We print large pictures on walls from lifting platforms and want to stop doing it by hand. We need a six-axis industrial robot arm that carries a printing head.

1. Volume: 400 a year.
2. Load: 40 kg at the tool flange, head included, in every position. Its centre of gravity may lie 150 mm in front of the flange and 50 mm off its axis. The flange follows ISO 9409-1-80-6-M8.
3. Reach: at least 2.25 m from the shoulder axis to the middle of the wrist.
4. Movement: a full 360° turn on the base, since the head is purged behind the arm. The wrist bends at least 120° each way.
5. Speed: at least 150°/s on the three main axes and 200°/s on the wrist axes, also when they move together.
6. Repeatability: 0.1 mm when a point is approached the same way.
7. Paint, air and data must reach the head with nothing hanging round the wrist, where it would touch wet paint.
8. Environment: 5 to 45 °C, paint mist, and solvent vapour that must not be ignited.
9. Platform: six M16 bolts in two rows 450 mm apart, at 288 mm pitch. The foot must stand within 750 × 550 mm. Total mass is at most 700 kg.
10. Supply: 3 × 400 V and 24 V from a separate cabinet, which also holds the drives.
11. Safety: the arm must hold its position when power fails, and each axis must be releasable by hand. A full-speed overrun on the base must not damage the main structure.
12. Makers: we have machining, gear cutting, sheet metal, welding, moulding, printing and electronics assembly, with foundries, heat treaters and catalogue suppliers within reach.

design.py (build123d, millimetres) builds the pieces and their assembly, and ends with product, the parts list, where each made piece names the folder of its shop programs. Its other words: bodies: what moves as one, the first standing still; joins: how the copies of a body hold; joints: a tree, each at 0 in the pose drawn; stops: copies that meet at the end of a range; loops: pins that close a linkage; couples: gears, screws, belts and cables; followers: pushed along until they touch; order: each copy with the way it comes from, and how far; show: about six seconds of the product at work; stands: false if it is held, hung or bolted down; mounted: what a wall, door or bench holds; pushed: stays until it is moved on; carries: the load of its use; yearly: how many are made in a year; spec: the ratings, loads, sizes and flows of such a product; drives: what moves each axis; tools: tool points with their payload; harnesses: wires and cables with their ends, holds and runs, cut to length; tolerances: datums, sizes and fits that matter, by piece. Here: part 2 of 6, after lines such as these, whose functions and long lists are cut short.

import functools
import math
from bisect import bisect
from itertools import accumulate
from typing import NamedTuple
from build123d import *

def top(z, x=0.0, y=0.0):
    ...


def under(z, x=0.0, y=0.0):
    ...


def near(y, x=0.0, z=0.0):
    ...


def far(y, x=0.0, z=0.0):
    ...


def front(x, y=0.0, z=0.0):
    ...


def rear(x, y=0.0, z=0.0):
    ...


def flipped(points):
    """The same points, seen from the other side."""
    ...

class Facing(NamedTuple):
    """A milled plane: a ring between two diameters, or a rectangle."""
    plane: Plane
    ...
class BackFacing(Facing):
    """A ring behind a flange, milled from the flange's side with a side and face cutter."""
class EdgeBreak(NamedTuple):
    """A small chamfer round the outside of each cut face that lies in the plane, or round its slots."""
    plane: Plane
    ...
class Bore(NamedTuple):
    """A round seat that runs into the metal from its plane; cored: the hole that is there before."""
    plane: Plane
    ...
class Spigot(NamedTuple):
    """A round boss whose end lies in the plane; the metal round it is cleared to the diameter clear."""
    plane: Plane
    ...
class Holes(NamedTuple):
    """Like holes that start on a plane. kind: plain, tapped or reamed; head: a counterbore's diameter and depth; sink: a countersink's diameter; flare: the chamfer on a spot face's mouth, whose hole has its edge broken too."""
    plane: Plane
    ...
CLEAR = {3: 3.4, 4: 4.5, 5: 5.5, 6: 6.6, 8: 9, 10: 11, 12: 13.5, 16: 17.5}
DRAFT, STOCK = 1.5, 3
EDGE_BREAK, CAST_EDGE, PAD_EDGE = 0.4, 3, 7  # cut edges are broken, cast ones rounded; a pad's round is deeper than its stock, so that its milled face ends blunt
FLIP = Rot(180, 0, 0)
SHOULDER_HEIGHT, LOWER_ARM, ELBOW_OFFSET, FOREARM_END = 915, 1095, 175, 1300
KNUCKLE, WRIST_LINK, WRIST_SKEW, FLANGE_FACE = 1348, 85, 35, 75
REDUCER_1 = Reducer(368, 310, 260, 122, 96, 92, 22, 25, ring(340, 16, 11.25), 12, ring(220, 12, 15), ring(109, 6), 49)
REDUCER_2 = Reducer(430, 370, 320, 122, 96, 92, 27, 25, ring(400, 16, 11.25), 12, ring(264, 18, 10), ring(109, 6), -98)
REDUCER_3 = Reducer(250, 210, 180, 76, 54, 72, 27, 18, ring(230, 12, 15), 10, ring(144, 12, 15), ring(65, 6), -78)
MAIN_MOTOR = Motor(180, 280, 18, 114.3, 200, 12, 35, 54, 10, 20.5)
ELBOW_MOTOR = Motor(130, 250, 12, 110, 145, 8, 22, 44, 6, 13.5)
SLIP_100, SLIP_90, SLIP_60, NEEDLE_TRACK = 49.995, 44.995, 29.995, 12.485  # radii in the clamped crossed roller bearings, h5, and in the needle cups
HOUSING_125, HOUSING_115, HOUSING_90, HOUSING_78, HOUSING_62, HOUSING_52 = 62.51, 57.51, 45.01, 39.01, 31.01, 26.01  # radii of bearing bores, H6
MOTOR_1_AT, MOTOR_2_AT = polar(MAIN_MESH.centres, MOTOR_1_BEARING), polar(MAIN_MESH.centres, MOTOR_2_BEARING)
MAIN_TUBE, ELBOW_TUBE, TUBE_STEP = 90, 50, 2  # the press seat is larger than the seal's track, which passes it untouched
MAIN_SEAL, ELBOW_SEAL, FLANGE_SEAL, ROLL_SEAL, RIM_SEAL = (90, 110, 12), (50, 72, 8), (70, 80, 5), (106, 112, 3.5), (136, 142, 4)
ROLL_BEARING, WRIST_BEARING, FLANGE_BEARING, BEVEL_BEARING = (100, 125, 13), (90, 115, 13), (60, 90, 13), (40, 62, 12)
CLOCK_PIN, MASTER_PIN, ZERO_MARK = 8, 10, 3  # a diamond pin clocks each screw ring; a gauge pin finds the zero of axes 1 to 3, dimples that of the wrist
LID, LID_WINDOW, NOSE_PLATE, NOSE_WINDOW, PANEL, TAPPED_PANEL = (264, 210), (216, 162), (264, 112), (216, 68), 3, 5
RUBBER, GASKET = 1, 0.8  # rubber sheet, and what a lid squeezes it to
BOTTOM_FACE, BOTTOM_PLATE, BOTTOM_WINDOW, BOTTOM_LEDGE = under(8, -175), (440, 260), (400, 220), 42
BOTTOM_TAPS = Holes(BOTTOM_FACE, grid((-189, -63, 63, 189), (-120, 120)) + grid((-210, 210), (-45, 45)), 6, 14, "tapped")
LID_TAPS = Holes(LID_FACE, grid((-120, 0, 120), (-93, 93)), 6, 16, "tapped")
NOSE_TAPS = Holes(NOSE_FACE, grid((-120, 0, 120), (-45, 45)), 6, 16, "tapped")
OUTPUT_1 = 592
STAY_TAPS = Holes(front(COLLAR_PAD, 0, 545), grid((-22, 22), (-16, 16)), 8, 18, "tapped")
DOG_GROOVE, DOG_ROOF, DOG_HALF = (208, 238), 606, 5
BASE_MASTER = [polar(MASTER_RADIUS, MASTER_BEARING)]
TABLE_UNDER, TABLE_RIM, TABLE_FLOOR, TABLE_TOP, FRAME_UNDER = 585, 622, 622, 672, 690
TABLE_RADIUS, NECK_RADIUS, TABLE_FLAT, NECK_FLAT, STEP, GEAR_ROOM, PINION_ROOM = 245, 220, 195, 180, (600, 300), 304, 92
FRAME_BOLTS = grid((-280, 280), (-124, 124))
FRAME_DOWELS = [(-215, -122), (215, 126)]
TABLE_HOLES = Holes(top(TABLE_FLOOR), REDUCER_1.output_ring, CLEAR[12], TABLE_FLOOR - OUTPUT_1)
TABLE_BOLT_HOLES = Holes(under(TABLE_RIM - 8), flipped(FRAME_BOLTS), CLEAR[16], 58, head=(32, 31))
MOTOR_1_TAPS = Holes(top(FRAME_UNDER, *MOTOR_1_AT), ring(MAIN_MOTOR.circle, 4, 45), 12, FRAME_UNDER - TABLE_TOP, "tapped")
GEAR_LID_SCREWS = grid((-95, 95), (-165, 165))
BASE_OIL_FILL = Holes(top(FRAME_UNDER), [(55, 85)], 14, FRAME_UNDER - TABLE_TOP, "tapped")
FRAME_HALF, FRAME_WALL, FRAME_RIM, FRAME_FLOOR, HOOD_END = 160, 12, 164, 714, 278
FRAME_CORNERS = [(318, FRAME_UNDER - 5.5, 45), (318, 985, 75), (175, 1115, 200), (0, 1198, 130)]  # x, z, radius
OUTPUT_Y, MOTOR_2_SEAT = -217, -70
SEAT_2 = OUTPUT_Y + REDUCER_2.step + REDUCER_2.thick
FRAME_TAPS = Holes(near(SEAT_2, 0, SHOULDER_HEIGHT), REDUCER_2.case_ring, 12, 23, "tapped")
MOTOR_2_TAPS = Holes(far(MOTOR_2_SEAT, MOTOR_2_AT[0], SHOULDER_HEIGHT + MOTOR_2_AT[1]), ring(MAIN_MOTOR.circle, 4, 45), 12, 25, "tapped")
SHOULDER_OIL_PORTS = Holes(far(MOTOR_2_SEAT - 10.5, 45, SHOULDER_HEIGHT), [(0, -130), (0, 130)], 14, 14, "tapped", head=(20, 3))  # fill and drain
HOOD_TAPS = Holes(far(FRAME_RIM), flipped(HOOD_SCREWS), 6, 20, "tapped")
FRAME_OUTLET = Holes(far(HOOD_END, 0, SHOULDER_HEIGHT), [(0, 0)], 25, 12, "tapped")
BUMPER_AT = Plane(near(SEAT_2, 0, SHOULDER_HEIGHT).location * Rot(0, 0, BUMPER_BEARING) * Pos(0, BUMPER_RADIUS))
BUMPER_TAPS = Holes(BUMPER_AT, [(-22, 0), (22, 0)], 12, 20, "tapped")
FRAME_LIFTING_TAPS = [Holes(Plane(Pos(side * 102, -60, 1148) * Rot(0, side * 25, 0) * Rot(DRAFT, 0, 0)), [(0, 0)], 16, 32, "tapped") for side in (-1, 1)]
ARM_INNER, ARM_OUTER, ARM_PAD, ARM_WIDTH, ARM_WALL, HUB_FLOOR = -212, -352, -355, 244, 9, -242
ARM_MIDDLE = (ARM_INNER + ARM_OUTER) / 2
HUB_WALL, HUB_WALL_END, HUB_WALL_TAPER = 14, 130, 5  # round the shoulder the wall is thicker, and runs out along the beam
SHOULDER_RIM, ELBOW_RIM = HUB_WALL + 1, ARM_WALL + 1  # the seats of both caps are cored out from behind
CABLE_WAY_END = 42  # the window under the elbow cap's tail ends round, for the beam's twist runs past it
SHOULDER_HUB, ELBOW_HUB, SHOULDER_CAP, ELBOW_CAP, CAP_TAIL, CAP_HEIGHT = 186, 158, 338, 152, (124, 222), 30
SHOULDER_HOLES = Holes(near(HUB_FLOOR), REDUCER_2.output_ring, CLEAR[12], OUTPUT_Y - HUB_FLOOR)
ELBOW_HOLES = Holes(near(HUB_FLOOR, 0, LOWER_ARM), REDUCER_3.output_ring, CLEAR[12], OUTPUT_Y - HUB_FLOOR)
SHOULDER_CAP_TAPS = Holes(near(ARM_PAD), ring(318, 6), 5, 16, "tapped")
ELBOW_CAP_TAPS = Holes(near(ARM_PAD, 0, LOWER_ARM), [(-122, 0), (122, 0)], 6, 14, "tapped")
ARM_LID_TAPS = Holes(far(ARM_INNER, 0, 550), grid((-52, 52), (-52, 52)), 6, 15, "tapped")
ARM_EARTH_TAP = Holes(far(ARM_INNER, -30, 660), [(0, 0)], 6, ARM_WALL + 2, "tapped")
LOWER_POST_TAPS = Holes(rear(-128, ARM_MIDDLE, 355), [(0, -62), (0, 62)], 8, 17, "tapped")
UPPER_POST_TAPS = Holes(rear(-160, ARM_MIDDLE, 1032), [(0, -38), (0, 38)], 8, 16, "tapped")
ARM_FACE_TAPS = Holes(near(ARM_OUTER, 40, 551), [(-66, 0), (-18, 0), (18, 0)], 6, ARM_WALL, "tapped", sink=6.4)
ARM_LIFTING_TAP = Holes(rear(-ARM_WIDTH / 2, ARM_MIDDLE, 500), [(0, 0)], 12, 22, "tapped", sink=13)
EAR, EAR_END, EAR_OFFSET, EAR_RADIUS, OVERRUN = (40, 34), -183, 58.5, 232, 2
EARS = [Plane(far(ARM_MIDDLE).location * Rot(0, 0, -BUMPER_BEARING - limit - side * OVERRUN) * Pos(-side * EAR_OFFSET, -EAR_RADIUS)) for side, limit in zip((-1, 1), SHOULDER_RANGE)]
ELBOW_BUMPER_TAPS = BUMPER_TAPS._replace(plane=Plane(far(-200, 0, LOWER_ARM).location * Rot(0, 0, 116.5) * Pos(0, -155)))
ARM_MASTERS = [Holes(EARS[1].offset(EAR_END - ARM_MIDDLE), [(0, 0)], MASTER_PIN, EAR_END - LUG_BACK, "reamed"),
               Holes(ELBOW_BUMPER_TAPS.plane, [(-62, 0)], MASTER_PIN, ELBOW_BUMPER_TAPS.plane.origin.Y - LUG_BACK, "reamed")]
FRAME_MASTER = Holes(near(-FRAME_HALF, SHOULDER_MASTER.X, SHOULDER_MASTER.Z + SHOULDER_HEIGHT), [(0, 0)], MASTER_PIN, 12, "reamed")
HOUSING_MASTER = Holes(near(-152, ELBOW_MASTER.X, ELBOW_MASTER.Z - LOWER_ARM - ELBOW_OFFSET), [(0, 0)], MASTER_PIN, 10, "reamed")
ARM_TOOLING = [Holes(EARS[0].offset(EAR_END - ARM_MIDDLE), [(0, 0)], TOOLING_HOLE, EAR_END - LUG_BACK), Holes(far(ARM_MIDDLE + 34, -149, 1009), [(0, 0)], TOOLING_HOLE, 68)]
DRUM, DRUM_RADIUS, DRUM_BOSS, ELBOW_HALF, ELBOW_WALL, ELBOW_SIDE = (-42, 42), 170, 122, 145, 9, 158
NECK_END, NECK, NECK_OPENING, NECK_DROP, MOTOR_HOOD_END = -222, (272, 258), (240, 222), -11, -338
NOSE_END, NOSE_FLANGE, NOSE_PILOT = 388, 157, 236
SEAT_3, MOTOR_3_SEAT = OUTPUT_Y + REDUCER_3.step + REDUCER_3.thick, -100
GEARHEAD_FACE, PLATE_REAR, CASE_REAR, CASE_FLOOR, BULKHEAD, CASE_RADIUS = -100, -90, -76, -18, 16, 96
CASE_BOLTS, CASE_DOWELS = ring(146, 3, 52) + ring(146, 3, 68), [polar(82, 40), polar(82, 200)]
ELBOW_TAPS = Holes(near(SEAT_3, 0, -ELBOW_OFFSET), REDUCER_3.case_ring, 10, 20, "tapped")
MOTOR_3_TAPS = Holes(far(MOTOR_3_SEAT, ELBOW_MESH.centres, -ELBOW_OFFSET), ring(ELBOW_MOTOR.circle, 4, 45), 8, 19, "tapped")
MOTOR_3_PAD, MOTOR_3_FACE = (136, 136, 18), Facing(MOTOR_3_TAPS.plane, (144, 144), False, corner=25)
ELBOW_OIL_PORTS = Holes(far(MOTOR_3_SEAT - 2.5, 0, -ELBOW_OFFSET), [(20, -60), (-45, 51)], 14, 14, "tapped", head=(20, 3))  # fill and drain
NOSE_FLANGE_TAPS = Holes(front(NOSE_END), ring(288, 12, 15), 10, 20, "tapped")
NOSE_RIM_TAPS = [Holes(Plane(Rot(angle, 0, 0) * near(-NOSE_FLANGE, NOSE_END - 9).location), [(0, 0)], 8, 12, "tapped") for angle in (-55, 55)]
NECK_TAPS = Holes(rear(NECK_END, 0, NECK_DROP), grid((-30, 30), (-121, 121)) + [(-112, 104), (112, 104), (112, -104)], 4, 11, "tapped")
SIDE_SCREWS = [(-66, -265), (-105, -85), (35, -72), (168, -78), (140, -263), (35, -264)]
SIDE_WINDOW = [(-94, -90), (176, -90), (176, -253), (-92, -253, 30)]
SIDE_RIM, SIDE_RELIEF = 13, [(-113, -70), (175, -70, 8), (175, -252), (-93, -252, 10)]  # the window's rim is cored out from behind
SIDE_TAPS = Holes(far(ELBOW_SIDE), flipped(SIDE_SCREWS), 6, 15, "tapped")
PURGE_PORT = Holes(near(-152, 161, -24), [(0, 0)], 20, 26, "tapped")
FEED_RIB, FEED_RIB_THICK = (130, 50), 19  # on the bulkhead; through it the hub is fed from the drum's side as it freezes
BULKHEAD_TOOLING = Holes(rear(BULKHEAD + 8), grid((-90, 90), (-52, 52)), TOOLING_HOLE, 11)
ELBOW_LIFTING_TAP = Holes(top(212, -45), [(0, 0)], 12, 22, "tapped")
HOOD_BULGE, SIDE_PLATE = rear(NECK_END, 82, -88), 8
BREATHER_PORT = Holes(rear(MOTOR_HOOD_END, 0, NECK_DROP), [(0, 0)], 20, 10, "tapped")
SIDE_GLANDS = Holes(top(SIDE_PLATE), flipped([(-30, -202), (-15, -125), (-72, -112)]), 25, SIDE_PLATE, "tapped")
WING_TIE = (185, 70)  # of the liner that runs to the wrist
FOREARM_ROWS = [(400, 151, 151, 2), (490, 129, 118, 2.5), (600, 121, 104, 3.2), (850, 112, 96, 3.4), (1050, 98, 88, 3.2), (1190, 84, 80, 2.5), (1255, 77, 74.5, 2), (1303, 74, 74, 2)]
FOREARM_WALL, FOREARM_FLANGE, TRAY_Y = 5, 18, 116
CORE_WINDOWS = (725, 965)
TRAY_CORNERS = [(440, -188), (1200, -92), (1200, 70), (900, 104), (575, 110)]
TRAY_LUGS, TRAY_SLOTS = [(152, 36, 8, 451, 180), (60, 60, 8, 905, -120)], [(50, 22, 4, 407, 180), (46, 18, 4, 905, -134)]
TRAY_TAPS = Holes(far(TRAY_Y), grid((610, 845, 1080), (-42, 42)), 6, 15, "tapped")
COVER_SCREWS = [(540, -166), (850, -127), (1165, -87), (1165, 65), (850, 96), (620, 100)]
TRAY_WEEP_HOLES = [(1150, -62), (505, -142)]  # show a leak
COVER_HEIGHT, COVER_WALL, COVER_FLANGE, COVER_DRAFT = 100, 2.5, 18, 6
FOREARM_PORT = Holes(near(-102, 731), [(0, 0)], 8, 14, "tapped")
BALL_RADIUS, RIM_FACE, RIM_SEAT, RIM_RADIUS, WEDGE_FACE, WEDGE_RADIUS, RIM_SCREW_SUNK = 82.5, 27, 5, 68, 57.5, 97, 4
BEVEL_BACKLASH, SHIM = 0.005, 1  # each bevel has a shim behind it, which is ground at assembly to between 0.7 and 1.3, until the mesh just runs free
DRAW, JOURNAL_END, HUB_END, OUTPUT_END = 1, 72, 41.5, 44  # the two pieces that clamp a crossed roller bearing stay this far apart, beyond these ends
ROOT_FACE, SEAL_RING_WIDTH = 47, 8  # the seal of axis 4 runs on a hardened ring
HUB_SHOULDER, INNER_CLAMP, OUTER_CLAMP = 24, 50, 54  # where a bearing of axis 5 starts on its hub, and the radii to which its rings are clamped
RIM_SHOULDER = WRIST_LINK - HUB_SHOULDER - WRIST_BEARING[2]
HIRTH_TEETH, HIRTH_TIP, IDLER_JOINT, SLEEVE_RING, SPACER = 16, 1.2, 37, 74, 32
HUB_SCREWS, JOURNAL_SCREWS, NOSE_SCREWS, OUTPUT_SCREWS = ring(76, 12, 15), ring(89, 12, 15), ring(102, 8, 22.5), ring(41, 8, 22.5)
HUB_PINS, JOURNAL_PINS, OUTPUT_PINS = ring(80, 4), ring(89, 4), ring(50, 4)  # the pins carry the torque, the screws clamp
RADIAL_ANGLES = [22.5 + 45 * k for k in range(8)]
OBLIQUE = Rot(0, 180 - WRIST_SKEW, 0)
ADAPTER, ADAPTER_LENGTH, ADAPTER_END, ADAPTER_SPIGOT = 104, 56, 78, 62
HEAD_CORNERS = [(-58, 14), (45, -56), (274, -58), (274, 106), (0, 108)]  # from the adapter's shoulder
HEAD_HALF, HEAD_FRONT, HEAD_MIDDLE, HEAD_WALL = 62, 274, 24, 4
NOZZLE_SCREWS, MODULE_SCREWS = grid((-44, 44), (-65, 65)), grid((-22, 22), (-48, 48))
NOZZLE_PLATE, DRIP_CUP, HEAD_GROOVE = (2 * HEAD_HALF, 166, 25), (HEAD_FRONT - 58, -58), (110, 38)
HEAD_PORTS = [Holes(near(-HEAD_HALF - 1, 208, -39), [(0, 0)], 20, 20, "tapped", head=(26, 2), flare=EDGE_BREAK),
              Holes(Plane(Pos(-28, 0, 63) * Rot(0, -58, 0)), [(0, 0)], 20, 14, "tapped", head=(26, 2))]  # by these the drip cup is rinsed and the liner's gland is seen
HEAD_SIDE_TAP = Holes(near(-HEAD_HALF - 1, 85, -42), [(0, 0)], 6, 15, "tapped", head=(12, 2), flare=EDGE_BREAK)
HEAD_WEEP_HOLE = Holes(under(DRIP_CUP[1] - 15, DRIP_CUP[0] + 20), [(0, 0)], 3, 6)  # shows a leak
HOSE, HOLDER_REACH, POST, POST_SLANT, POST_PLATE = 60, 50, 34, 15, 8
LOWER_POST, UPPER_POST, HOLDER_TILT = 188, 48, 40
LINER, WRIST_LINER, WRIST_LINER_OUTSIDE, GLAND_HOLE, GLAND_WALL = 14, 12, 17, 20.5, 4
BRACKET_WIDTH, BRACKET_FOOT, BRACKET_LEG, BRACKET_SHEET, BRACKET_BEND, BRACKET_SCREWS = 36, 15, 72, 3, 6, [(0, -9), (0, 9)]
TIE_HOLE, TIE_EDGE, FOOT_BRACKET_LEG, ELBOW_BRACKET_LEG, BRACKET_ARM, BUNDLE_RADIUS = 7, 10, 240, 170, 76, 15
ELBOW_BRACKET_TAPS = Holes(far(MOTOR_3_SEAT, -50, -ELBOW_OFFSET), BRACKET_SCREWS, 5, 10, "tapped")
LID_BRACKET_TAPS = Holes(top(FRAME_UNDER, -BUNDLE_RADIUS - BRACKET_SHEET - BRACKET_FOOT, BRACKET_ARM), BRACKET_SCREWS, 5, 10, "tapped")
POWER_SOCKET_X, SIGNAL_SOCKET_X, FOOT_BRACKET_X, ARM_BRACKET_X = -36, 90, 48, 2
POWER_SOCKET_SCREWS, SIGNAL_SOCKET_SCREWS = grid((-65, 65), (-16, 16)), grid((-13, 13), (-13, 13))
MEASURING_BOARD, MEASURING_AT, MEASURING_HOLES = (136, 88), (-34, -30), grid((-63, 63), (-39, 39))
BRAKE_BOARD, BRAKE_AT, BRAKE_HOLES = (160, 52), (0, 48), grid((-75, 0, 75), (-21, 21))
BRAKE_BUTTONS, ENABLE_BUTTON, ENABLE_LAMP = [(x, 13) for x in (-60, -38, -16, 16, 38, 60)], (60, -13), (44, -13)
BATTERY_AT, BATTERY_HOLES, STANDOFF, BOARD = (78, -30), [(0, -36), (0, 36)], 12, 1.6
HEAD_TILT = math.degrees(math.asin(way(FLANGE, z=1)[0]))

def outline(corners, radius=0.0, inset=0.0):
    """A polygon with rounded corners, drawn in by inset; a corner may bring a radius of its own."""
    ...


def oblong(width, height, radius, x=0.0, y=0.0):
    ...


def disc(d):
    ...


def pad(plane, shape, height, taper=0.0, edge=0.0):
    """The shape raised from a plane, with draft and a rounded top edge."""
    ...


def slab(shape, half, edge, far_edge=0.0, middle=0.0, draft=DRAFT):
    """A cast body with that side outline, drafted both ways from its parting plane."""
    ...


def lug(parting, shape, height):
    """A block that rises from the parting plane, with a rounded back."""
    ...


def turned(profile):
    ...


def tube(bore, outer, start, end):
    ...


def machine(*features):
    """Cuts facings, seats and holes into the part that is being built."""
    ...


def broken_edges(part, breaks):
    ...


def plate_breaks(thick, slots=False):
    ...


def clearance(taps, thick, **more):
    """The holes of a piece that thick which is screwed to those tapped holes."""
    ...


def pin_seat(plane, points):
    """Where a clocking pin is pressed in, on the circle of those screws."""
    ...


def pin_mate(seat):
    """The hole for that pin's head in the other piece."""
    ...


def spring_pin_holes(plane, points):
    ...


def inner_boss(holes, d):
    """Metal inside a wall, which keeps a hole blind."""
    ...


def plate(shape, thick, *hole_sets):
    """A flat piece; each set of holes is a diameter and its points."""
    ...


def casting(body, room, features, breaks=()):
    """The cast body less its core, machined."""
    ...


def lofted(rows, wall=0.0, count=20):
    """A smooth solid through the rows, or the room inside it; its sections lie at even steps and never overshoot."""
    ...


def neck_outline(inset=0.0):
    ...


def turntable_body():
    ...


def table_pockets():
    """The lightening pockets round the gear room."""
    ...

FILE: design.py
@functools.cache
def turntable_room():
    with BuildPart() as room:
        add(turned([(0, TABLE_UNDER - 3), (64, TABLE_UNDER - 3), (64, TABLE_FLOOR + STOCK), (GEAR_ROOM / 2, TABLE_FLOOR + STOCK, 4), (GEAR_ROOM / 2, TABLE_TOP + 6), (0, TABLE_TOP + 6)]))
        add(pad(under(TABLE_TOP + 6, *MOTOR_1_AT), disc(PINION_ROOM + 8), 48, edge=4))
        add(pad(top(TABLE_TOP + STOCK + 1), neck_outline(12), 4))
        add(pad(top(TABLE_RIM + 10), table_pockets(), 46))
        with BuildSketch(top(TABLE_UNDER + 14)):
            Circle(DOG_GROOVE[0] - 10)
            Rectangle(STEP[0], 2 * NECK_FLAT - 28, mode=Mode.INTERSECT)
            Circle(GEAR_ROOM / 2 + 10, mode=Mode.SUBTRACT)
            with Locations(MOTOR_1_AT):
                Circle(PINION_ROOM / 2 + 14, mode=Mode.SUBTRACT)
            Rectangle(220, 2 * NECK_FLAT, mode=Mode.SUBTRACT)
        extrude(amount=79)
    return room.part


TABLE_PIN, FRAME_PIN = pin_seat(under(OUTPUT_1), REDUCER_1.output_ring), pin_seat(FRAME_TAPS.plane, REDUCER_2.case_ring)
TABLE_CUTS = [Facing(top(TABLE_TOP), (STEP[0] + 4, 2 * TABLE_FLAT + 4), False), Bore(top(TABLE_FLOOR + 4), 250, 4, 128, 0), Bore(under(TABLE_UNDER), REDUCER_1.carrier, OUTPUT_1 - TABLE_UNDER, 128),
              TABLE_HOLES, TABLE_BOLT_HOLES, Holes(top(TABLE_TOP), FRAME_DOWELS, 10, 16, "reamed"), Holes(top(TABLE_TOP), GEAR_LID_SCREWS, 8, 20, "tapped"),
              TABLE_PIN, Holes(under(DOG_ROOF), flipped(BASE_MASTER), MASTER_PIN, TABLE_RIM - DOG_ROOF, "reamed")]
TABLE_BREAKS = [EdgeBreak(top(TABLE_TOP))]


def make_turntable():
    return casting(turntable_body(), turntable_room(), TABLE_CUTS, TABLE_BREAKS)


def frame_outline(inset=0.0):
    return outline(FRAME_CORNERS + [(-x, z, r) for x, z, r in FRAME_CORNERS[-2::-1]], inset=inset)


@functools.cache
def frame_body():
    with BuildPart() as body:
        add(slab(frame_outline(), FRAME_HALF, 26, 9))
        add(pad(near(-120, 0, SHOULDER_HEIGHT), disc(REDUCER_2.flange + 8), STOCK - 120 - SEAT_2, DRAFT))
        add(pad(BUMPER_AT.offset(-30), oblong(88, 36, 6, 0, -6), 30 + STOCK, DRAFT))
        add(pad(near(6 - FRAME_HALF), frame_outline(14), FRAME_RIM + STOCK + 6 - FRAME_HALF, DRAFT).mirror(Plane.XZ))
    return body.part


@functools.cache
def frame_room():
    axis, motor = far(-FRAME_HALF, 0, SHOULDER_HEIGHT), MOTOR_2_TAPS.plane
    with BuildPart() as room:
        add(slab(frame_outline(FRAME_WALL), FRAME_HALF - FRAME_WALL, 14, 6))
        split(bisect_by=top(FRAME_FLOOR))
        add(axis.location * turned([(0, 0), (217, 0), (215, 34, 6), (198, 34), (197, 48, 6), (166, 48), (164, 78, 6), (62, 78), (60, 93), (0, 93)]), mode=Mode.SUBTRACT)  # gear cup
        add(pad(motor.offset(-68), disc(PINION_ROOM + 24), 58), mode=Mode.SUBTRACT)
        add(pad(motor.offset(-24), oblong(176, 176, 16), 24 + STOCK), mode=Mode.SUBTRACT)
        add([pad(BUMPER_AT.offset(-32), oblong(72, 40, 12, 0, -6), 32), inner_boss(FRAME_MASTER, 26), *(inner_boss(tap, 40) for tap in FRAME_LIFTING_TAPS)], mode=Mode.SUBTRACT)
        add(axis.location * turned([(0, -10), (REDUCER_2.body / 2 - STOCK, -10), (REDUCER_2.body / 2 - STOCK, 33), (GEAR_ROOM / 2, 33), (GEAR_ROOM / 2, 66), (41, 66), (41, 100), (0, 100)]))
        add(pad(motor.offset(-57), disc(PINION_ROOM - 6), 64))
        add(pad(near(FRAME_RIM + 5), frame_outline(40), 30))
        add(pad(top(FRAME_UNDER - 12, -14, 15), oblong(530, 190, 14), 40))
    return room.part


FRAME_CUTS = [Facing(far(FRAME_RIM, 0, 935), (620, 490), False), Facing(far(MOTOR_2_SEAT, 0, SHOULDER_HEIGHT), (60, 126)), Facing(MOTOR_2_TAPS.plane, (180, 180), False),
              Bore(MOTOR_2_TAPS.plane, MAIN_MOTOR.pilot, 5, PINION_ROOM - 6), Bore(MOTOR_2_TAPS.plane.offset(-5), PINION_ROOM, 51, PINION_ROOM - 6, 0), Bore(far(MOTOR_2_SEAT, 0, SHOULDER_HEIGHT), MAIN_TUBE + TUBE_STEP, 25, 82),
              Facing(FRAME_TAPS.plane, (350, 520), stock=6), Bore(FRAME_TAPS.plane, REDUCER_2.body, 41, GEAR_ROOM),
              Facing(under(FRAME_UNDER), (640, 340), False, 6),
              FRAME_TAPS, FRAME_PIN, FRAME_MASTER, BUMPER_TAPS, MOTOR_2_TAPS, HOOD_TAPS, SHOULDER_OIL_PORTS, *FRAME_LIFTING_TAPS,
              Holes(under(FRAME_UNDER), flipped(FRAME_BOLTS), 16, 25, "tapped"), Holes(under(FRAME_UNDER), flipped(FRAME_DOWELS), 10, 17, "reamed")]


def make_frame():
    return casting(frame_body(), frame_room(), FRAME_CUTS)


@functools.cache
def frame_hood_body():
    with BuildPart() as body:
        add(pad(near(STOCK - FRAME_RIM), frame_outline(14), 6 + STOCK, DRAFT))
        add(pad(near(-FRAME_RIM), frame_outline(32), HOOD_END - FRAME_RIM, DRAFT, 10))
    return body.part.mirror(Plane.XZ)


def frame_hood_room():
    with BuildPart() as room:
        add(pad(near(6 - FRAME_RIM), frame_outline(37), HOOD_END + 1 - FRAME_RIM, DRAFT, 5).mirror(Plane.XZ))
        add(pad(near(HOOD_END, 0, SHOULDER_HEIGHT), disc(48), FRAME_OUTLET.depth, 15), mode=Mode.SUBTRACT)
    return room.part


FRAME_HOOD_CUTS = [Facing(near(FRAME_RIM, 0, 935), (620, 490), False), clearance(HOOD_TAPS, 6), Facing(FRAME_OUTLET.plane, (0, 72)), FRAME_OUTLET]


def make_frame_hood():
    return casting(frame_hood_body(), frame_hood_room(), FRAME_HOOD_CUTS)


# Lower arm

def arm_outline(inset=0.0):
    with BuildSketch() as shape:
        Circle(SHOULDER_HUB - inset)
        with Locations((0, LOWER_ARM)):
            Circle(ELBOW_HUB - inset)
        Rectangle(ARM_WIDTH - 2 * inset, LOWER_ARM, align=(Align.CENTER, Align.MIN))
        fillet(shape.vertices().filter_by(lambda v: abs(abs(v.X) - ARM_WIDTH / 2 + inset) < 0.01), 90 + inset)
    return shape.sketch


def keyhole(inset=0.0, tail_inset=0.0, corner=10):
    """The elbow cap's outline: a circle with a tail over the cable way."""
    width, length = CAP_TAIL[0] - 2 * tail_inset, CAP_TAIL[1] - tail_inset
    with BuildSketch() as shape:
        Circle(ELBOW_CAP - inset)
        Rectangle(width, length, align=(Align.CENTER, Align.MAX))
        fillet(shape.vertices().filter_by(lambda v: abs(abs(v.X) - width / 2) < 0.01 and v.Y > 1 - length), 60 + tail_inset)
        fillet(shape.vertices().group_by(Axis.Y)[0], max(22 - tail_inset, corner))
    return shape.sketch


@functools.cache
def lower_arm_body():
    rise, seat_height = 20 + STOCK, ELBOW_BUMPER_TAPS.plane.origin.Y - ARM_MIDDLE
    with BuildPart() as body:
        add(slab(arm_outline(), ARM_INNER - ARM_MIDDLE, 18, middle=ARM_MIDDLE))
        add(pad(near(ARM_PAD + 20), disc(SHOULDER_CAP + 6), rise, DRAFT))
        add(pad(near(ARM_PAD + 20, 0, LOWER_ARM), keyhole(), rise, DRAFT))
        add(pad(ARM_LID_TAPS.plane.offset(-5), oblong(136, 156, 30), 5 + STOCK, 10))
        for taps, length, depth in ((LOWER_POST_TAPS, 176, 18), (UPPER_POST_TAPS, 104, 56)):
            add(slab(oblong(depth, length, PAD_EDGE + 1.5, taps.plane.origin.X + depth / 2 - STOCK, taps.plane.origin.Z), 34, PAD_EDGE, middle=ARM_MIDDLE))
        for ear in EARS:
            add(lug(ear, oblong(EAR[0] + 2, 84, 6, 0, 24), ARM_INNER - 2 - ARM_MIDDLE))
            add(pad(ear, oblong(*EAR, 6), EAR_END - ARM_MIDDLE, DRAFT))
        add(lug(ELBOW_BUMPER_TAPS.plane.offset(-seat_height), oblong(120, 40, 8, -16), seat_height + STOCK))
    return body.part


@functools.cache
def lower_arm_room():
    with BuildPart() as room:
        add(slab(arm_outline(HUB_WALL), ARM_INNER - ARM_MIDDLE - HUB_WALL, 9, middle=ARM_MIDDLE))
        add(pad(top(HUB_WALL_END, 0, ARM_MIDDLE), oblong(ARM_WIDTH - 40, ARM_INNER - ARM_OUTER - 40, 4), LOWER_ARM + ELBOW_HUB - HUB_WALL_END, -HUB_WALL_TAPER))
        add(slab(arm_outline(ARM_WALL), ARM_INNER - ARM_MIDDLE - ARM_WALL, 9, middle=ARM_MIDDLE), mode=Mode.INTERSECT)
        for z, floor, bore in ((0, 330, MAIN_SEAL[1]), (LOWER_ARM, 200, ELBOW_SEAL[1])):
            add(near(ARM_INNER, 0, z).location * turned([(0, 0), (floor / 2 + 87, 0), (floor / 2 + 6, 13.5), (floor / 2 - 20, 33), (0, 33)]), mode=Mode.SUBTRACT)  # a hub's floor runs out into the wall
            add(pad(near(ARM_INNER + 2, 0, z), disc(bore - 12), 45))
        add(pad(near(ARM_OUTER + 15), disc(300), 23))
        add(pad(near(ARM_OUTER + 15, 0, LOWER_ARM), keyhole(42, 16, CABLE_WAY_END), 23))
        for z, rim, relief in ((0, SHOULDER_RIM, disc(SHOULDER_CAP - 8)), (LOWER_ARM, ELBOW_RIM, keyhole(8, 8))):
            add(pad(near(ARM_PAD + rim + 12, 0, z), relief, 12, edge=CAST_EDGE))
        add(pad(ARM_LID_TAPS.plane.offset(-15), oblong(80, 120, 30), 20))
        add([inner_boss(ARM_LIFTING_TAP, 32), pad(ELBOW_BUMPER_TAPS.plane.offset(-34), oblong(76, 32, 12), 34)], mode=Mode.SUBTRACT)
    return room.part


ARM_PINS = [pin_seat(far(OUTPUT_Y), REDUCER_2.output_ring), pin_seat(far(OUTPUT_Y, 0, LOWER_ARM), REDUCER_3.output_ring)]
LOWER_ARM_CUTS = [Facing(near(ARM_PAD), (290, 350)), Facing(near(ARM_PAD, 0, LOWER_ARM - 35), (310, 380), False),
                  Bore(near(HUB_FLOOR - 4), 298, 4, 98, 0), Bore(near(HUB_FLOOR - 4, 0, LOWER_ARM), 180, 4, 60, 0),
                  Bore(far(ARM_INNER), REDUCER_2.carrier, 5, 98), Bore(far(ARM_INNER, 0, LOWER_ARM), REDUCER_3.carrier, 5, 60),
                  Bore(far(OUTPUT_Y), MAIN_SEAL[1], MAIN_SEAL[2], 98), Bore(far(OUTPUT_Y, 0, LOWER_ARM), ELBOW_SEAL[1], ELBOW_SEAL[2], 60),
                  Facing(ARM_LID_TAPS.plane, (140, 160), False), Facing(LOWER_POST_TAPS.plane, (72, 180), False), Facing(UPPER_POST_TAPS.plane, (72, 108), False),
                  SHOULDER_HOLES, ELBOW_HOLES, SHOULDER_CAP_TAPS, ELBOW_CAP_TAPS, ARM_LID_TAPS, ARM_EARTH_TAP, LOWER_POST_TAPS, UPPER_POST_TAPS,
                  Facing(Plane(ELBOW_BUMPER_TAPS.plane.location * Pos(-16, 0)), (0, 132)), ELBOW_BUMPER_TAPS, *ARM_PINS, *ARM_MASTERS, *ARM_TOOLING, ARM_FACE_TAPS, ARM_LIFTING_TAP]
LOWER_ARM_BREAKS = [EdgeBreak(near(ARM_PAD)), EdgeBreak(ELBOW_BUMPER_TAPS.plane)]


def make_lower_arm():
    return casting(lower_arm_body(), lower_arm_room(), LOWER_ARM_CUTS, LOWER_ARM_BREAKS)


def elbow_dome(wall, start):
    crown = 1500
    with BuildPart() as dome:
        add(pad(top(start), keyhole(wall, wall), CAP_HEIGHT + 10, 3))
        with Locations((0, 0, CAP_HEIGHT - crown)):
            Sphere(crown - wall, rotation=(0, 90, 0), mode=Mode.INTERSECT)
        fillet(dome.faces().filter_by(GeomType.SPHERE)[0].edges(), 9 - wall)
    return dome.part


def elbow_cap_body():
    return elbow_dome(0, -STOCK)


def elbow_cap_room():
    with BuildPart() as room:
        add(elbow_dome(5, -6))
        with Locations(*ELBOW_CAP_TAPS.points):
            Cylinder(10, 3 * CAP_HEIGHT, mode=Mode.SUBTRACT)
    return room.part


ELBOW_CAP_CUTS = [Facing(under(0, 0, -35), (310, 380), False), Holes(top(CAP_HEIGHT), ELBOW_CAP_TAPS.points, CLEAR[6], CAP_HEIGHT, head=(12, 16))]
ELBOW_CAP_BREAKS = [EdgeBreak(under(0))]


def make_elbow_cap():
    return casting(elbow_cap_body(), elbow_cap_room(), ELBOW_CAP_CUTS, ELBOW_CAP_BREAKS)


# Upper arm

def elbow_outline(inset=0.0):
    return outline([(-279, 212, DRUM_RADIUS), (131, 212, DRUM_RADIUS), (131, 5, 60), (192, -58, 50), (192, -274, 46), (-92, -338, 130)], inset=inset)


@functools.cache
def elbow_housing_body():
    wide, high = NECK[0] / 2, NECK[1] / 2
    with BuildPart() as body:
        add(slab(elbow_outline(), ELBOW_HALF, 36, 12))
        add(Rot(0, 90, 0) * turned([(0, 40), (128, 40), (139, 170), (NOSE_FLANGE, 372), (NOSE_FLANGE, NOSE_END + STOCK), (0, NOSE_END + STOCK)]))
        neck = outline([(wide, -high, 44), (wide, high, 44), (0, high + 3, 0), (-wide, high, 44), (-wide, -high, 44), (0, -high - 3, 0)])
        add(pad(rear(-60, 0, NECK_DROP), neck, STOCK - NECK_END - 60))
        add(pad(near(-100, *DRUM), disc(2 * DRUM_BOSS + 8), 98, 3, 14))
        add(pad(near(-100, 0, -ELBOW_OFFSET), disc(REDUCER_3.flange + 16), STOCK - 100 - SEAT_3, DRAFT, PAD_EDGE))
        add(pad(near(8 - ELBOW_HALF), outline([(-125, -60), (184, -60), (184, -272), (-104, -278)], 26), ELBOW_SIDE + STOCK + 8 - ELBOW_HALF, DRAFT).mirror(Plane.XZ))
        add(pad(PURGE_PORT.plane.offset(-24), disc(44), 24 + STOCK, 8, PAD_EDGE))
        add(pad(HOUSING_MASTER.plane.offset(-24), disc(30), 24, 8, CAST_EDGE))
    return body.part


@functools.cache
def elbow_housing_room():
    axis = far(SEAT_3, 0, -ELBOW_OFFSET)
    with BuildPart() as room:
        add(slab(elbow_outline(ELBOW_WALL), ELBOW_HALF - ELBOW_WALL, 27, 6))
        add(Rot(0, 90, 0) * turned([(0, 60), (120, 60), (130, 170), (144, 335), (NOSE_PILOT / 2 - STOCK, 362), (NOSE_PILOT / 2 - STOCK, NOSE_END + 8), (0, NOSE_END + 8)]))
        add(pad(rear(-70, 0, NECK_DROP), oblong(NECK[0] - 20, NECK[1] - 20, 36), -NECK_END - 88))
        add(pad(rear(NECK_END + 20, 0, NECK_DROP), oblong(*NECK_OPENING, 62), 28))
        add(pad(near(ELBOW_SIDE - SIDE_RIM), outline(SIDE_RELIEF, 17) - oblong(30, 60, 2, *SIDE_SCREWS[2]), 20))
        add(pad(near(-100, DRUM[0], DRUM[1] + 10), disc(2 * DRUM_BOSS - 34), 89, 3, 8))
        add([pad(near(ELBOW_WALL - ELBOW_HALF, 0, -ELBOW_OFFSET), disc(REDUCER_3.flange + 18 + 2 * ELBOW_WALL), 60), inner_boss(ELBOW_LIFTING_TAP, 32)], mode=Mode.SUBTRACT)
        add(axis.location * turned([(0, 0), (131, 0), (129, 42, 5), (94, 42), (92, 68, 5), (42, 68), (40, 75), (0, 75)]), mode=Mode.SUBTRACT)  # gear cup
        add([pad(MOTOR_3_TAPS.plane.offset(-26), oblong(*MOTOR_3_PAD), 26 + STOCK), pad(MOTOR_3_TAPS.plane.offset(-45), disc(74), 20)], mode=Mode.SUBTRACT)
        add(pad(MOTOR_3_TAPS.plane.offset(-47), disc(48), 54))
        add(pad(ELBOW_BRACKET_TAPS.plane.offset(-10), oblong(44, 46, 6), 10 + STOCK), mode=Mode.SUBTRACT)
        add(pad(front(BULKHEAD + 8, 0, 75), oblong(420, 330, 10), 11), mode=Mode.SUBTRACT)  # bulkhead
        add([pad(front(BULKHEAD - STOCK), disc(162), 12), pad(front(BULKHEAD + 9), disc(176), 17)], mode=Mode.SUBTRACT)
        add(pad(front(BULKHEAD + 2, -132), oblong(*FEED_RIB, 8), FEED_RIB_THICK), mode=Mode.SUBTRACT)
        add(pad(front(BULKHEAD - 10), disc(114), 45))
        add(pad(front(BULKHEAD, 0, 140), oblong(170, 60, 28), 30))
        add(axis.location * turned([(0, -5), (REDUCER_3.body / 2 - STOCK, -5), (REDUCER_3.body / 2 - STOCK, 25), (82, 25), (82, 56), (21, 56), (21, 80), (0, 80)]))
        add(pad(near(ELBOW_SIDE + 5), outline(SIDE_WINDOW, 16), 38))
    return room.part


ELBOW_PIN, NOSE_PIN = (pin_seat(taps.plane, taps.points) for taps in (ELBOW_TAPS, NOSE_FLANGE_TAPS))

ELBOW_HOUSING_CUTS = [Facing(far(ELBOW_SIDE, 30, -168), (316, 222), False), MOTOR_3_FACE, Facing(far(MOTOR_3_SEAT, -11, -ELBOW_OFFSET), (124, 92), False),
                      Bore(MOTOR_3_TAPS.plane, ELBOW_MOTOR.pilot, 5, 48), Bore(MOTOR_3_TAPS.plane.offset(-5), 54, 41, 48, 0), Bore(far(MOTOR_3_SEAT, 0, -ELBOW_OFFSET), ELBOW_TUBE + TUBE_STEP, 17, 42),
                      Bore(ELBOW_TAPS.plane.offset(27), REDUCER_3.flange + 18, 27, 190, 0), Bore(ELBOW_TAPS.plane, REDUCER_3.body, 28, 164), Facing(PURGE_PORT.plane, (0, 44)),
                      Facing(front(NOSE_END), (220, 330)), Bore(front(NOSE_END), NOSE_PILOT, 8, NOSE_PILOT - 6),
                      Facing(NECK_TAPS.plane, (NECK[0] + 4, NECK[1] + 10), False), Facing(rear(BULKHEAD), (100, 164)), Bore(rear(BULKHEAD), 2 * HOUSING_125, 6.2, 114),
                      ELBOW_TAPS, MOTOR_3_TAPS, ELBOW_BRACKET_TAPS, ELBOW_OIL_PORTS, SIDE_TAPS, PURGE_PORT, NOSE_FLANGE_TAPS, NECK_TAPS, ELBOW_PIN, NOSE_PIN, HOUSING_MASTER, ELBOW_LIFTING_TAP, BULKHEAD_TOOLING,
                      *NOSE_RIM_TAPS, Holes(Plane(Rot(0, 90, 0) * under(BULKHEAD).location), flipped(CASE_BOLTS), 8, 17, "tapped")]
ELBOW_HOUSING_BREAKS = [EdgeBreak(taps.plane) for taps in (SIDE_TAPS, NOSE_FLANGE_TAPS, NECK_TAPS)]


def make_elbow_housing():
    return casting(elbow_housing_body(), elbow_housing_room(), ELBOW_HOUSING_CUTS, ELBOW_HOUSING_BREAKS)


@functools.cache
def motor_hood_body():
    face, length = NECK_TAPS.plane, NECK_END - MOTOR_HOOD_END
    with BuildPart() as body:
        add(pad(face.offset(-STOCK), oblong(*NECK, 44), 7 + STOCK, DRAFT))
        add(pad(face, oblong(256, 228, 72), length, DRAFT, 16))
        add(pad(HOOD_BULGE, disc(82), length, DRAFT, 8))
    return body.part


def motor_hood_room():
    length = NECK_END - MOTOR_HOOD_END
    with BuildPart() as room:
        add(pad(NECK_TAPS.plane.offset(-6), oblong(246, 218, 67), length + 1, DRAFT, 11))
        add(pad(HOOD_BULGE.offset(-8), disc(72), length + 3, DRAFT, 4))
        add(pad(Plane(BREATHER_PORT.plane.location * FLIP), disc(40), BREATHER_PORT.depth, 15), mode=Mode.SUBTRACT)
    return room.part


MOTOR_HOOD_CUTS = [Facing(front(NECK_END, 0, NECK_DROP), (NECK[0] + 4, NECK[1] + 4), False), clearance(NECK_TAPS, 7), BREATHER_PORT]


def make_motor_hood():
    return casting(motor_hood_body(), motor_hood_room(), MOTOR_HOOD_CUTS)


@functools.cache
def forearm_body():
    back = NOSE_END + FOREARM_FLANGE
    with BuildPart() as body:
        add(lofted(FOREARM_ROWS))
        add(Rot(0, 90, 0) * turned([(0, NOSE_END - 9), (NOSE_PILOT / 2 + STOCK, NOSE_END - 9), (NOSE_PILOT / 2 + STOCK, NOSE_END - STOCK), (NOSE_FLANGE, NOSE_END - STOCK),
                                    (NOSE_FLANGE, back + 2, 3), (0, back + 2)]))
        add(pad(far(60, 845), oblong(520, 118, 24), TRAY_Y + STOCK - 60, 3))
        add(pad(FOREARM_PORT.plane.offset(-8), disc(30), 8 + STOCK, 15))
    return body.part


@functools.cache
def forearm_room():
    with BuildPart() as room:
        add(lofted(FOREARM_ROWS, FOREARM_WALL))
        add(Rot(0, 90, 0) * turned([(0, 395), (104, 395), (124, 500), (150, 560), (150, 1150), (58, 1256), (0, 1256)]), mode=Mode.INTERSECT)
        add(pad(front(NOSE_END - 14), disc(212), 40))
        add(pad(front(1230), disc(122), 80))
        for x in CORE_WINDOWS:
            add(pad(far(60, x), oblong(180, 60, 28), TRAY_Y + 5 - 60))
    return room.part


def radial(place, radius, tilt=0.0):
    """Planes round an axis for screws that point at it."""
    return [Plane(place * Rot(0, 0, angle) * Rot(0, 90 - tilt, 0) * Pos(0, 0, radius)) for angle in RADIAL_ANGLES]


SLEEVE_SCREWS = Rot(0, 90, 0) * Pos(0, 0, KNUCKLE - SLEEVE_RING)
FOREARM_CUTS = [Facing(far(TRAY_Y, 845), (524, 120), False), Facing(FOREARM_PORT.plane, (0, 40)),
                Facing(rear(NOSE_END - 6), (200, 250)), Spigot(rear(NOSE_END - 6), NOSE_PILOT - 0.06, 6, 330), BackFacing(front(NOSE_END + FOREARM_FLANGE), (268, 330), stock=4), pin_mate(NOSE_PIN),
                Facing(front(FOREARM_END), (110, 156)), Bore(front(FOREARM_END), 132, 32, 122),
                clearance(NOSE_FLANGE_TAPS, FOREARM_FLANGE + 90, head=(18, 90)), TRAY_TAPS, FOREARM_PORT,
                *[Holes(plane, [(0, 0)], CLEAR[5], 11, sink=13) for plane in radial(SLEEVE_SCREWS, 75.5)]]
FOREARM_BREAKS = [EdgeBreak(plane) for plane in (FOREARM_PORT.plane, rear(NOSE_END))]


def make_forearm():
    return casting(forearm_body(), forearm_room(), FOREARM_CUTS, FOREARM_BREAKS)


def tray_outline(inset=0.0):
    return outline(flipped(TRAY_CORNERS), 48, inset)


def process_cover_shape(wall):
    return pad(Plane.XY, tray_outline(COVER_FLANGE + wall), COVER_HEIGHT - wall, COVER_DRAFT, 18 - wall)


COVER_HOLES = Holes(top(COVER_WALL), flipped(COVER_SCREWS), CLEAR[5], COVER_WALL)
COVER_REAR = math.degrees(math.atan2(TRAY_CORNERS[-1][0] - TRAY_CORNERS[0][0], TRAY_CORNERS[-1][1] - TRAY_CORNERS[0][1]))
COVER_GLANDS = [Holes(Plane(Pos(*flipped(TRAY_CORNERS)[-1]) * Rot(0, 0, COVER_REAR) * Pos(COVER_FLANGE, y) * Rot(0, COVER_DRAFT, 0) * rear(0, 0, 46).location), [(0, 0)], d, COVER_WALL)
                for y, d in ((120, 25), (58, GLAND_HOLE))]


def make_process_cover():
    with BuildPart() as cover:
        extrude(tray_outline(), amount=COVER_WALL)
        add(process_cover_shape(0))
        add(process_cover_shape(COVER_WALL), mode=Mode.SUBTRACT)
        machine(COVER_HOLES, *COVER_GLANDS)
    return cover.part


# Wrist segments

def oblique(s):
    return Plane(OBLIQUE * Pos(0, 0, s))


def segment_body(end):
    with BuildPart() as body:
        Sphere(BALL_RADIUS)
        split(bisect_by=top(end + STOCK), keep=Keep.BOTTOM)
        split(bisect_by=oblique(RIM_FACE + STOCK), keep=Keep.BOTTOM)
    return body.part


def segment_room(bore, end):
    with BuildPart() as room:
        add(turned([(0, -44), (55.5, -44), (55.5, 28, 2), (bore / 2, 28), (bore / 2, end), (0, end)]))
        add(pad(oblique(RIM_SEAT + STOCK), disc(2 * RIM_RADIUS - 6), 30))
    return room.part


def root_segment_body():
    with BuildPart() as body:
        add(segment_body(ROOT_FACE))
        add(tube(0, ROLL_BEARING[0] + 2 * STOCK, 45, JOURNAL_END + STOCK))
    return body.part


def zero_marks(place, radius, height):
    """Two dimples on a ball, beside a joint and that high on the place's axis."""
    return [Holes(Plane(place * Rot(side * math.degrees(math.acos(height / radius)), 0, 0) * Pos(0, 0, radius)), [(0, 0)], ZERO_MARK, 1) for side in (-1, 1)]


RIM_CUTS = [Facing(oblique(RIM_FACE), (120, 165)), Bore(oblique(RIM_FACE), 2 * RIM_RADIUS, RIM_FACE - RIM_SEAT, 30, 0.5)]
RIM_HOLES = [*[Holes(plane, [(0, 0)], CLEAR[5], 15, head=(13, RIM_SCREW_SUNK + 0.4), sink=11) for plane in radial(OBLIQUE, BALL_RADIUS, 10)], *zero_marks(OBLIQUE, BALL_RADIUS, RIM_FACE - 4)]
ROOT_HOLES, TIP_HOLES = [*RIM_HOLES, *zero_marks(Pos(), BALL_RADIUS, 43)], [*RIM_HOLES, Holes(far(64, 0, 49), [(0, 0)], ZERO_MARK, 2.5)]
JOURNAL = top(JOURNAL_END)
ROOT_SEGMENT_CUTS = [Facing(JOURNAL, (60, 120)), Spigot(JOURNAL, 2 * SLIP_100, JOURNAL_END - ROOT_FACE, 146, 0.5), Bore(JOURNAL, 73, 45, 68, 0),
                     Bore(JOURNAL, 2 * HOUSING_78, 34.4, 73, 0.5), Holes(JOURNAL, JOURNAL_SCREWS, 4, 15, "tapped"), spring_pin_holes(JOURNAL, JOURNAL_PINS), *RIM_CUTS]
TIP_SEGMENT_CUTS = [Facing(top(54), (70, 135)), Bore(top(54), 82, 27, 76, 0), Bore(top(54), 2 * HOUSING_90, FLANGE_BEARING[2], 82, 0.5),
                    Holes(top(54), NOSE_SCREWS, 4, 14, "tapped"), *RIM_CUTS]


def root_segment_room():
    return segment_room(68, JOURNAL_END + 8)


def make_root_segment():
    return casting(root_segment_body(), root_segment_room(), ROOT_SEGMENT_CUTS + ROOT_HOLES)


def tip_segment_body():
    with BuildPart() as body:
        add(segment_body(54))
        add(Pos(0, 0, 54) * Rot(0, -12, 0) * turned([(0, 20), (57, 20), (97, -140), (0, -140)]), mode=Mode.INTERSECT)
    return body.part


def tip_segment_room():
    return segment_room(76, 72)


def make_tip_segment():
    return casting(tip_segment_body(), tip_segment_room(), TIP_SEGMENT_CUTS + TIP_HOLES)


def wedge_faces(t):
    return [Plane(Rot(0, angle, 0) * Pos(0, 0, t)) for angle in (-WRIST_SKEW, 180 + WRIST_SKEW)]


def wedge_body():
    with BuildPart() as body:
        Sphere(WEDGE_RADIUS)
        with Locations((-44, 0, 0)):
            Cylinder(85, 3 * WEDGE_RADIUS, mode=Mode.INTERSECT)
        for face in wedge_faces(WEDGE_FACE + STOCK):
            split(bisect_by=face, keep=Keep.BOTTOM)
    return body.part


def wedge_room():
    with BuildPart() as room:
        for face in wedge_faces(-12):
            add(pad(face, disc(60), 80))
        with Locations((18, 0, 0)):
            Box(60, 100, 200, align=(Align.MIN, Align.CENTER, Align.CENTER), mode=Mode.SUBTRACT)
    return room.part


WEDGE_SHOULDER, WEDGE_FLOOR = RIM_SHOULDER - SHIM, WRIST_LINK - HUB_END - DRAW
WEDGE_CUTS = [cut for face, shoulder, floor in zip(*map(wedge_faces, (WEDGE_FACE, WEDGE_SHOULDER, WEDGE_FLOOR))) for cut in (
    Facing(face, (50, 165)), Bore(face, RIM_SEAL[1], 5.5, 30, 0.5), Bore(face.offset(-5.5), 140, WEDGE_FACE - 5.5 - WEDGE_SHOULDER, 30, 0), Spigot(shoulder, 2 * INNER_CLAMP, 9, 140, 0),
    Bore(shoulder, 2 * HOUSING_90, WEDGE_SHOULDER - WEDGE_FLOOR, 30, 0.4), Bore(floor, 69, 29, 30, 0), Holes(floor, HUB_SCREWS, 4, 10, "tapped"), spring_pin_holes(floor, HUB_PINS))]
GREASE_PORT = Holes(Plane(Pos(-44, 0, 0) * Rot(0, 0, -33) * front(85).location), [(0, 0)], 6, 8, "tapped")
WEDGE_HOLES = [GREASE_PORT, Holes(GREASE_PORT.plane.offset(-10), [(0, 0)], 3, 26), *zero_marks(wedge_faces(0)[1].location, WEDGE_RADIUS, WEDGE_FACE - 4)]


def make_wedge():
    return casting(wedge_body(), wedge_room(), WEDGE_CUTS + WEDGE_HOLES)


# Printing head

HEAD_NECK = Rot(0, HEAD_TILT, 0)
HEAD_SCREWS = [Plane(Rot(0, 0, angle) * Pos(0, 0, 11) * Rot(0, 90, 0)) for angle in (90, 270)]


def head_outline(inset=0.0):
    return outline([(x + 40 * (x == HEAD_FRONT), z) for x, z in HEAD_CORNERS], 32, inset)


@functools.cache
def head_shell_body():
    with BuildPart() as body:
        add(slab(head_outline(), HEAD_HALF, 26))
        split(bisect_by=front(HEAD_FRONT), keep=Keep.BOTTOM)
        add(pad(rear(HEAD_FRONT + STOCK, 0, HEAD_MIDDLE), oblong(2 * HEAD_HALF + 2, 168, 26), 14 + STOCK, edge=1))
        add(slab(oblong(70, 30, 7, *DRIP_CUP), 30, 5))
        add([pad(taps.plane.offset(-30), disc(d), 30, DRAFT, 1) for taps, d in ((HEAD_PORTS[0], 35), (HEAD_SIDE_TAP, 19))])
        groove = pad(far(-HEAD_HALF, *HEAD_GROOVE), oblong(16, 76, 7), 2, 30)
        add([groove, groove.mirror(Plane.XZ)], mode=Mode.SUBTRACT)
    return body.part


@functools.cache
def head_shell_room():
    with BuildPart() as room:
        add(slab(head_outline(HEAD_WALL), HEAD_HALF - HEAD_WALL, 26 - HEAD_WALL))
        add(slab(oblong(62, 22, 3, *DRIP_CUP), 26, 0))
        split(bisect_by=front(HEAD_FRONT - 14), keep=Keep.BOTTOM)
        add(HEAD_NECK * pad(under(ADAPTER_END - ADAPTER_LENGTH, -42), oblong(200, 200, 1), 100), mode=Mode.SUBTRACT)  # neck
        backing = pad(far(-HEAD_HALF, *HEAD_GROOVE), oblong(28, 86, 12), HEAD_WALL + 2, 30)
        add([backing, backing.mirror(Plane.XZ), pad(HEAD_SIDE_TAP.plane.offset(-24), disc(16), 24),
             *(pad(port.plane.offset(-port.depth), disc(32), port.depth) for port in HEAD_PORTS)], mode=Mode.SUBTRACT)
        add(pad(rear(HEAD_FRONT + 8, 0, HEAD_MIDDLE), oblong(104, 142, 44), 24))
        add(HEAD_NECK * turned([(0, -60), (ADAPTER / 2 - 3, -60), (ADAPTER / 2 - 3, -STOCK), (28, -STOCK), (28, 24), (0, 24)]))
    return room.part


HEAD_SEAT = Plane(HEAD_NECK * FLIP)
HEAD_SHELL_CUTS = [Facing(front(HEAD_FRONT, 0, HEAD_MIDDLE), (132, 174), False), Holes(front(HEAD_FRONT, 0, HEAD_MIDDLE), NOZZLE_SCREWS, 4, 10, "tapped"),
                   Bore(HEAD_SEAT.offset(50), ADAPTER + 1, 50, 56, 0), Bore(HEAD_SEAT, ADAPTER_SPIGOT + 0.06, 22.5, 56),
                   *[Holes(Plane(HEAD_NECK * plane.offset(HEAD_HALF + 2).location), [(0, 0)], CLEAR[6], 36, head=(12, 26)) for plane in HEAD_SCREWS],
                   HEAD_SIDE_TAP, *HEAD_PORTS, HEAD_WEEP_HOLE]
HEAD_SHELL_BREAKS = [EdgeBreak(front(HEAD_FRONT, 0, HEAD_MIDDLE))]


def make_head_shell():
    return casting(head_shell_body(), head_shell_room(), HEAD_SHELL_CUTS, HEAD_SHELL_BREAKS)


# Lids, plates and gaskets

def moved(points, by):
    return [(x + by[0], y + by[1]) for x, y in points]


BOARD_POSTS = moved(MEASURING_HOLES, MEASURING_AT) + moved(BRAKE_HOLES, BRAKE_AT) + moved(BATTERY_HOLES, BATTERY_AT)
ARM_LID = (132, 152, 24)
GUARD_SCREWS = [BRAKE_HOLES[0], BRAKE_HOLES[-1]]
GEAR_LID_CUTS = [Bore(top(FRAME_UNDER), MAIN_TUBE + TUBE_STEP, 18), Bore(MOTOR_1_TAPS.plane, MAIN_MOTOR.pilot, 18), MOTOR_1_TAPS, LID_BRACKET_TAPS, BASE_OIL_FILL,
                 Holes(top(FRAME_UNDER), FRAME_BOLTS, CLEAR[16], 18), Holes(top(FRAME_UNDER), FRAME_DOWELS, 10, 18, "reamed"),
                 Holes(top(FRAME_UNDER), GEAR_LID_SCREWS, CLEAR[8], 18, head=(15, 9))]
CONNECTOR_PLATE_TAPS = [Holes(top(TAPPED_PANEL), moved(POWER_SOCKET_SCREWS, (POWER_SOCKET_X, 0)) + moved(SIGNAL_SOCKET_SCREWS, (SIGNAL_SOCKET_X, 0)), 4, TAPPED_PANEL, "tapped"),
                        Holes(top(TAPPED_PANEL, FOOT_BRACKET_X), BRACKET_SCREWS, 5, TAPPED_PANEL, "tapped")]
ARM_BRACKET_TAPS = Holes(top(TAPPED_PANEL, ARM_BRACKET_X), BRACKET_SCREWS, 5, TAPPED_PANEL, "tapped")
SHOULDER_CAP_HOLES = Holes(top(5), SHOULDER_CAP_TAPS.points, CLEAR[5], 5, sink=11.2)


def gear_lid_outline():
    return neck_outline(1.5)


def make_gear_lid():
    with BuildPart() as lid:
        add(pad(top(TABLE_TOP), gear_lid_outline(), FRAME_UNDER - TABLE_TOP))
        machine(*GEAR_LID_CUTS)
    return lid.part


def make_bottom_plate():  # with a weep hole that shows a leak
    return plate(oblong(*BOTTOM_PLATE, 10), PANEL, (CLEAR[6], BOTTOM_TAPS.points), (6, [(100, 0)]))


def make_bottom_plate_gasket():
    return plate(oblong(*BOTTOM_PLATE, 10) - oblong(*BOTTOM_WINDOW, 40), GASKET, (7, BOTTOM_TAPS.points))


def make_foot_lid():
    return plate(oblong(*LID, 12), PANEL, (CLEAR[6], LID_TAPS.points), (4.2, BOARD_POSTS), (16, moved([*BRAKE_BUTTONS, ENABLE_BUTTON], BRAKE_AT)), (6, moved([ENABLE_LAMP], BRAKE_AT)))


def make_foot_lid_gasket():
    return plate(oblong(*LID, 12) - oblong(*LID_WINDOW, 16), GASKET, (7, LID_TAPS.points))


def make_button_membrane():  # clear, for the red lamp shines through it
    return plate(oblong(142, 48, 4) - [Pos(x, y) * disc(9) for x, y in BRAKE_HOLES], RUBBER)


def make_button_guard():  # comes off before a brake can be released by hand
    return plate(oblong(BRAKE_BOARD[0] + 4, BRAKE_BOARD[1] + 4, 6), PANEL, (CLEAR[3], GUARD_SCREWS), (4, [ENABLE_LAMP]))


def make_connector_plate():
    with BuildPart() as panel:
        add(plate(oblong(*NOSE_PLATE, 10) - oblong(112, 35, 2, POWER_SOCKET_X), TAPPED_PANEL, (CLEAR[6], NOSE_TAPS.points), (20.5, [(SIGNAL_SOCKET_X, 0)])))
        machine(*CONNECTOR_PLATE_TAPS)
    return panel.part


def make_connector_plate_gasket():
    return plate(oblong(*NOSE_PLATE, 10) - oblong(*NOSE_WINDOW, 12), GASKET, (7, NOSE_TAPS.points))


def make_shoulder_cap():
    with BuildPart() as cap:
        extrude(disc(SHOULDER_CAP), amount=SHOULDER_CAP_HOLES.depth)
        chamfer(broken_edges(cap.part, plate_breaks(SHOULDER_CAP_HOLES.depth)), EDGE_BREAK)
        machine(SHOULDER_CAP_HOLES)
    return cap.part


def make_shoulder_cap_gasket():
    return plate(disc(SHOULDER_CAP + 2), GASKET, (300, [(0, 0)]), (6, SHOULDER_CAP_TAPS.points))


def make_arm_lid():
    with BuildPart() as lid:
        add(plate(oblong(*ARM_LID), TAPPED_PANEL, (CLEAR[6], ARM_LID_TAPS.points)))
        machine(ARM_BRACKET_TAPS)
    return lid.part


def make_elbow_side_plate():
    """Closes the elbow housing; its three wings fend the hose off."""
    corners = [(-335, -152, 16), (-128, -146, 20), (-106, -280, 26), (186, -274, 26), (226, -212, 40), (402, -172, 8), (402, -150, 8), (245, -70, 60), (232, 110, 60),
               (300, 178, 8), (80, 228, 10), (130, 110, 60), (110, -52, 60), (-128, -52, 30), (-165, -100, 40), (-335, -112, 16)]
    with BuildPart() as side:
        add(plate(outline([(x, -z, r) for x, z, r in corners]), SIDE_PLATE, (CLEAR[6], SIDE_TAPS.points), (TIE_HOLE + 1, flipped(moved(BRACKET_SCREWS, WING_TIE)))))
        chamfer(broken_edges(side.part, plate_breaks(SIDE_PLATE)), EDGE_BREAK)
        machine(SIDE_GLANDS)
    return side.part


TRAY_BREAKS = plate_breaks(PANEL) + plate_breaks(PANEL, slots=True)


def make_process_tray():
    shape = tray_outline() + [oblong(*size) for size in TRAY_LUGS] - [oblong(*slot) for slot in TRAY_SLOTS]
    with BuildPart() as tray:
        add(plate(shape, PANEL, (CLEAR[6], TRAY_TAPS.points), (CLEAR[5], COVER_HOLES.points), (6, flipped(TRAY_WEEP_HOLES))))
        chamfer(broken_edges(tray.part, TRAY_BREAKS), EDGE_BREAK)
    return tray.part


def bracket_leg(root, tip, arm):
    """Corners along and across the leg; an arm reaches sideways from its tip."""
    edge, neck = BRACKET_WIDTH / 2, tip - 3 * TIE_EDGE
    return [(root, edge), (root, -edge), *([(neck, -edge, 8), (neck, -edge - arm, 4)] if arm else []), (tip, -edge - arm, 4), (tip, edge, 4)]


def harness_bracket(leg, arm=0):
    sheet, back = BRACKET_SHEET, BRACKET_FOOT + BRACKET_SHEET
    corners = [(-10, 0, 0), (back, 0, BRACKET_BEND + sheet), (back, 10, 0), (BRACKET_FOOT, 10, 0), (BRACKET_FOOT, sheet, BRACKET_BEND), (-10, sheet, 0)]
    with BuildPart() as bracket:
        add(pad(near(BRACKET_WIDTH / 2), outline(corners), BRACKET_WIDTH))
        add(pad(front(BRACKET_FOOT), outline([(y, z, *r) for z, y, *r in bracket_leg(10, leg, arm)]), sheet))
        machine(Holes(top(sheet), BRACKET_SCREWS, CLEAR[5], sheet), Holes(front(back, -arm, leg - TIE_EDGE), [(y, 0) for _, y in BRACKET_SCREWS], TIE_HOLE, sheet))
    return bracket.part


def make_axis_harness_bracket():  # holds the harness on axis 1
    return harness_bracket(BRACKET_LEG, BRACKET_ARM)


def make_harness_bracket():
    return harness_bracket(BRACKET_LEG)


def make_elbow_harness_bracket():
    return harness_bracket(ELBOW_BRACKET_LEG)


def make_foot_harness_bracket():
    return harness_bracket(FOOT_BRACKET_LEG)


# Hose posts

def make_lower_post_plate():
    return plate(oblong(60, 170, 10), POST_PLATE, (CLEAR[8], LOWER_POST_TAPS.points))


def make_upper_post_plate():
    return plate(oblong(60, 100, 10), POST_PLATE, (CLEAR[8], UPPER_POST_TAPS.points))


def make_stay_plate():
    return plate(oblong(70, 58, 8), POST_PLATE, (CLEAR[8], STAY_TAPS.points))


def post(length):
    with BuildPart() as bar:
        add(tube(0, POST, -10, length))
        split(bisect_by=Plane(Rot(-POST_SLANT, 0, 0)))
        machine(post_tap(length))
    return bar.part


def post_tap(length):
    return Holes(top(length), [(0, 0)], 8, 16, "tapped")


def make_lower_post():
    return post(LOWER_POST)


def make_upper_post():
    return post(UPPER_POST)


STAY_ROD, STAY_BEND, STAY_SLOPE, STAY_RUNS = 20, 40, 80, (14, 136, 15)
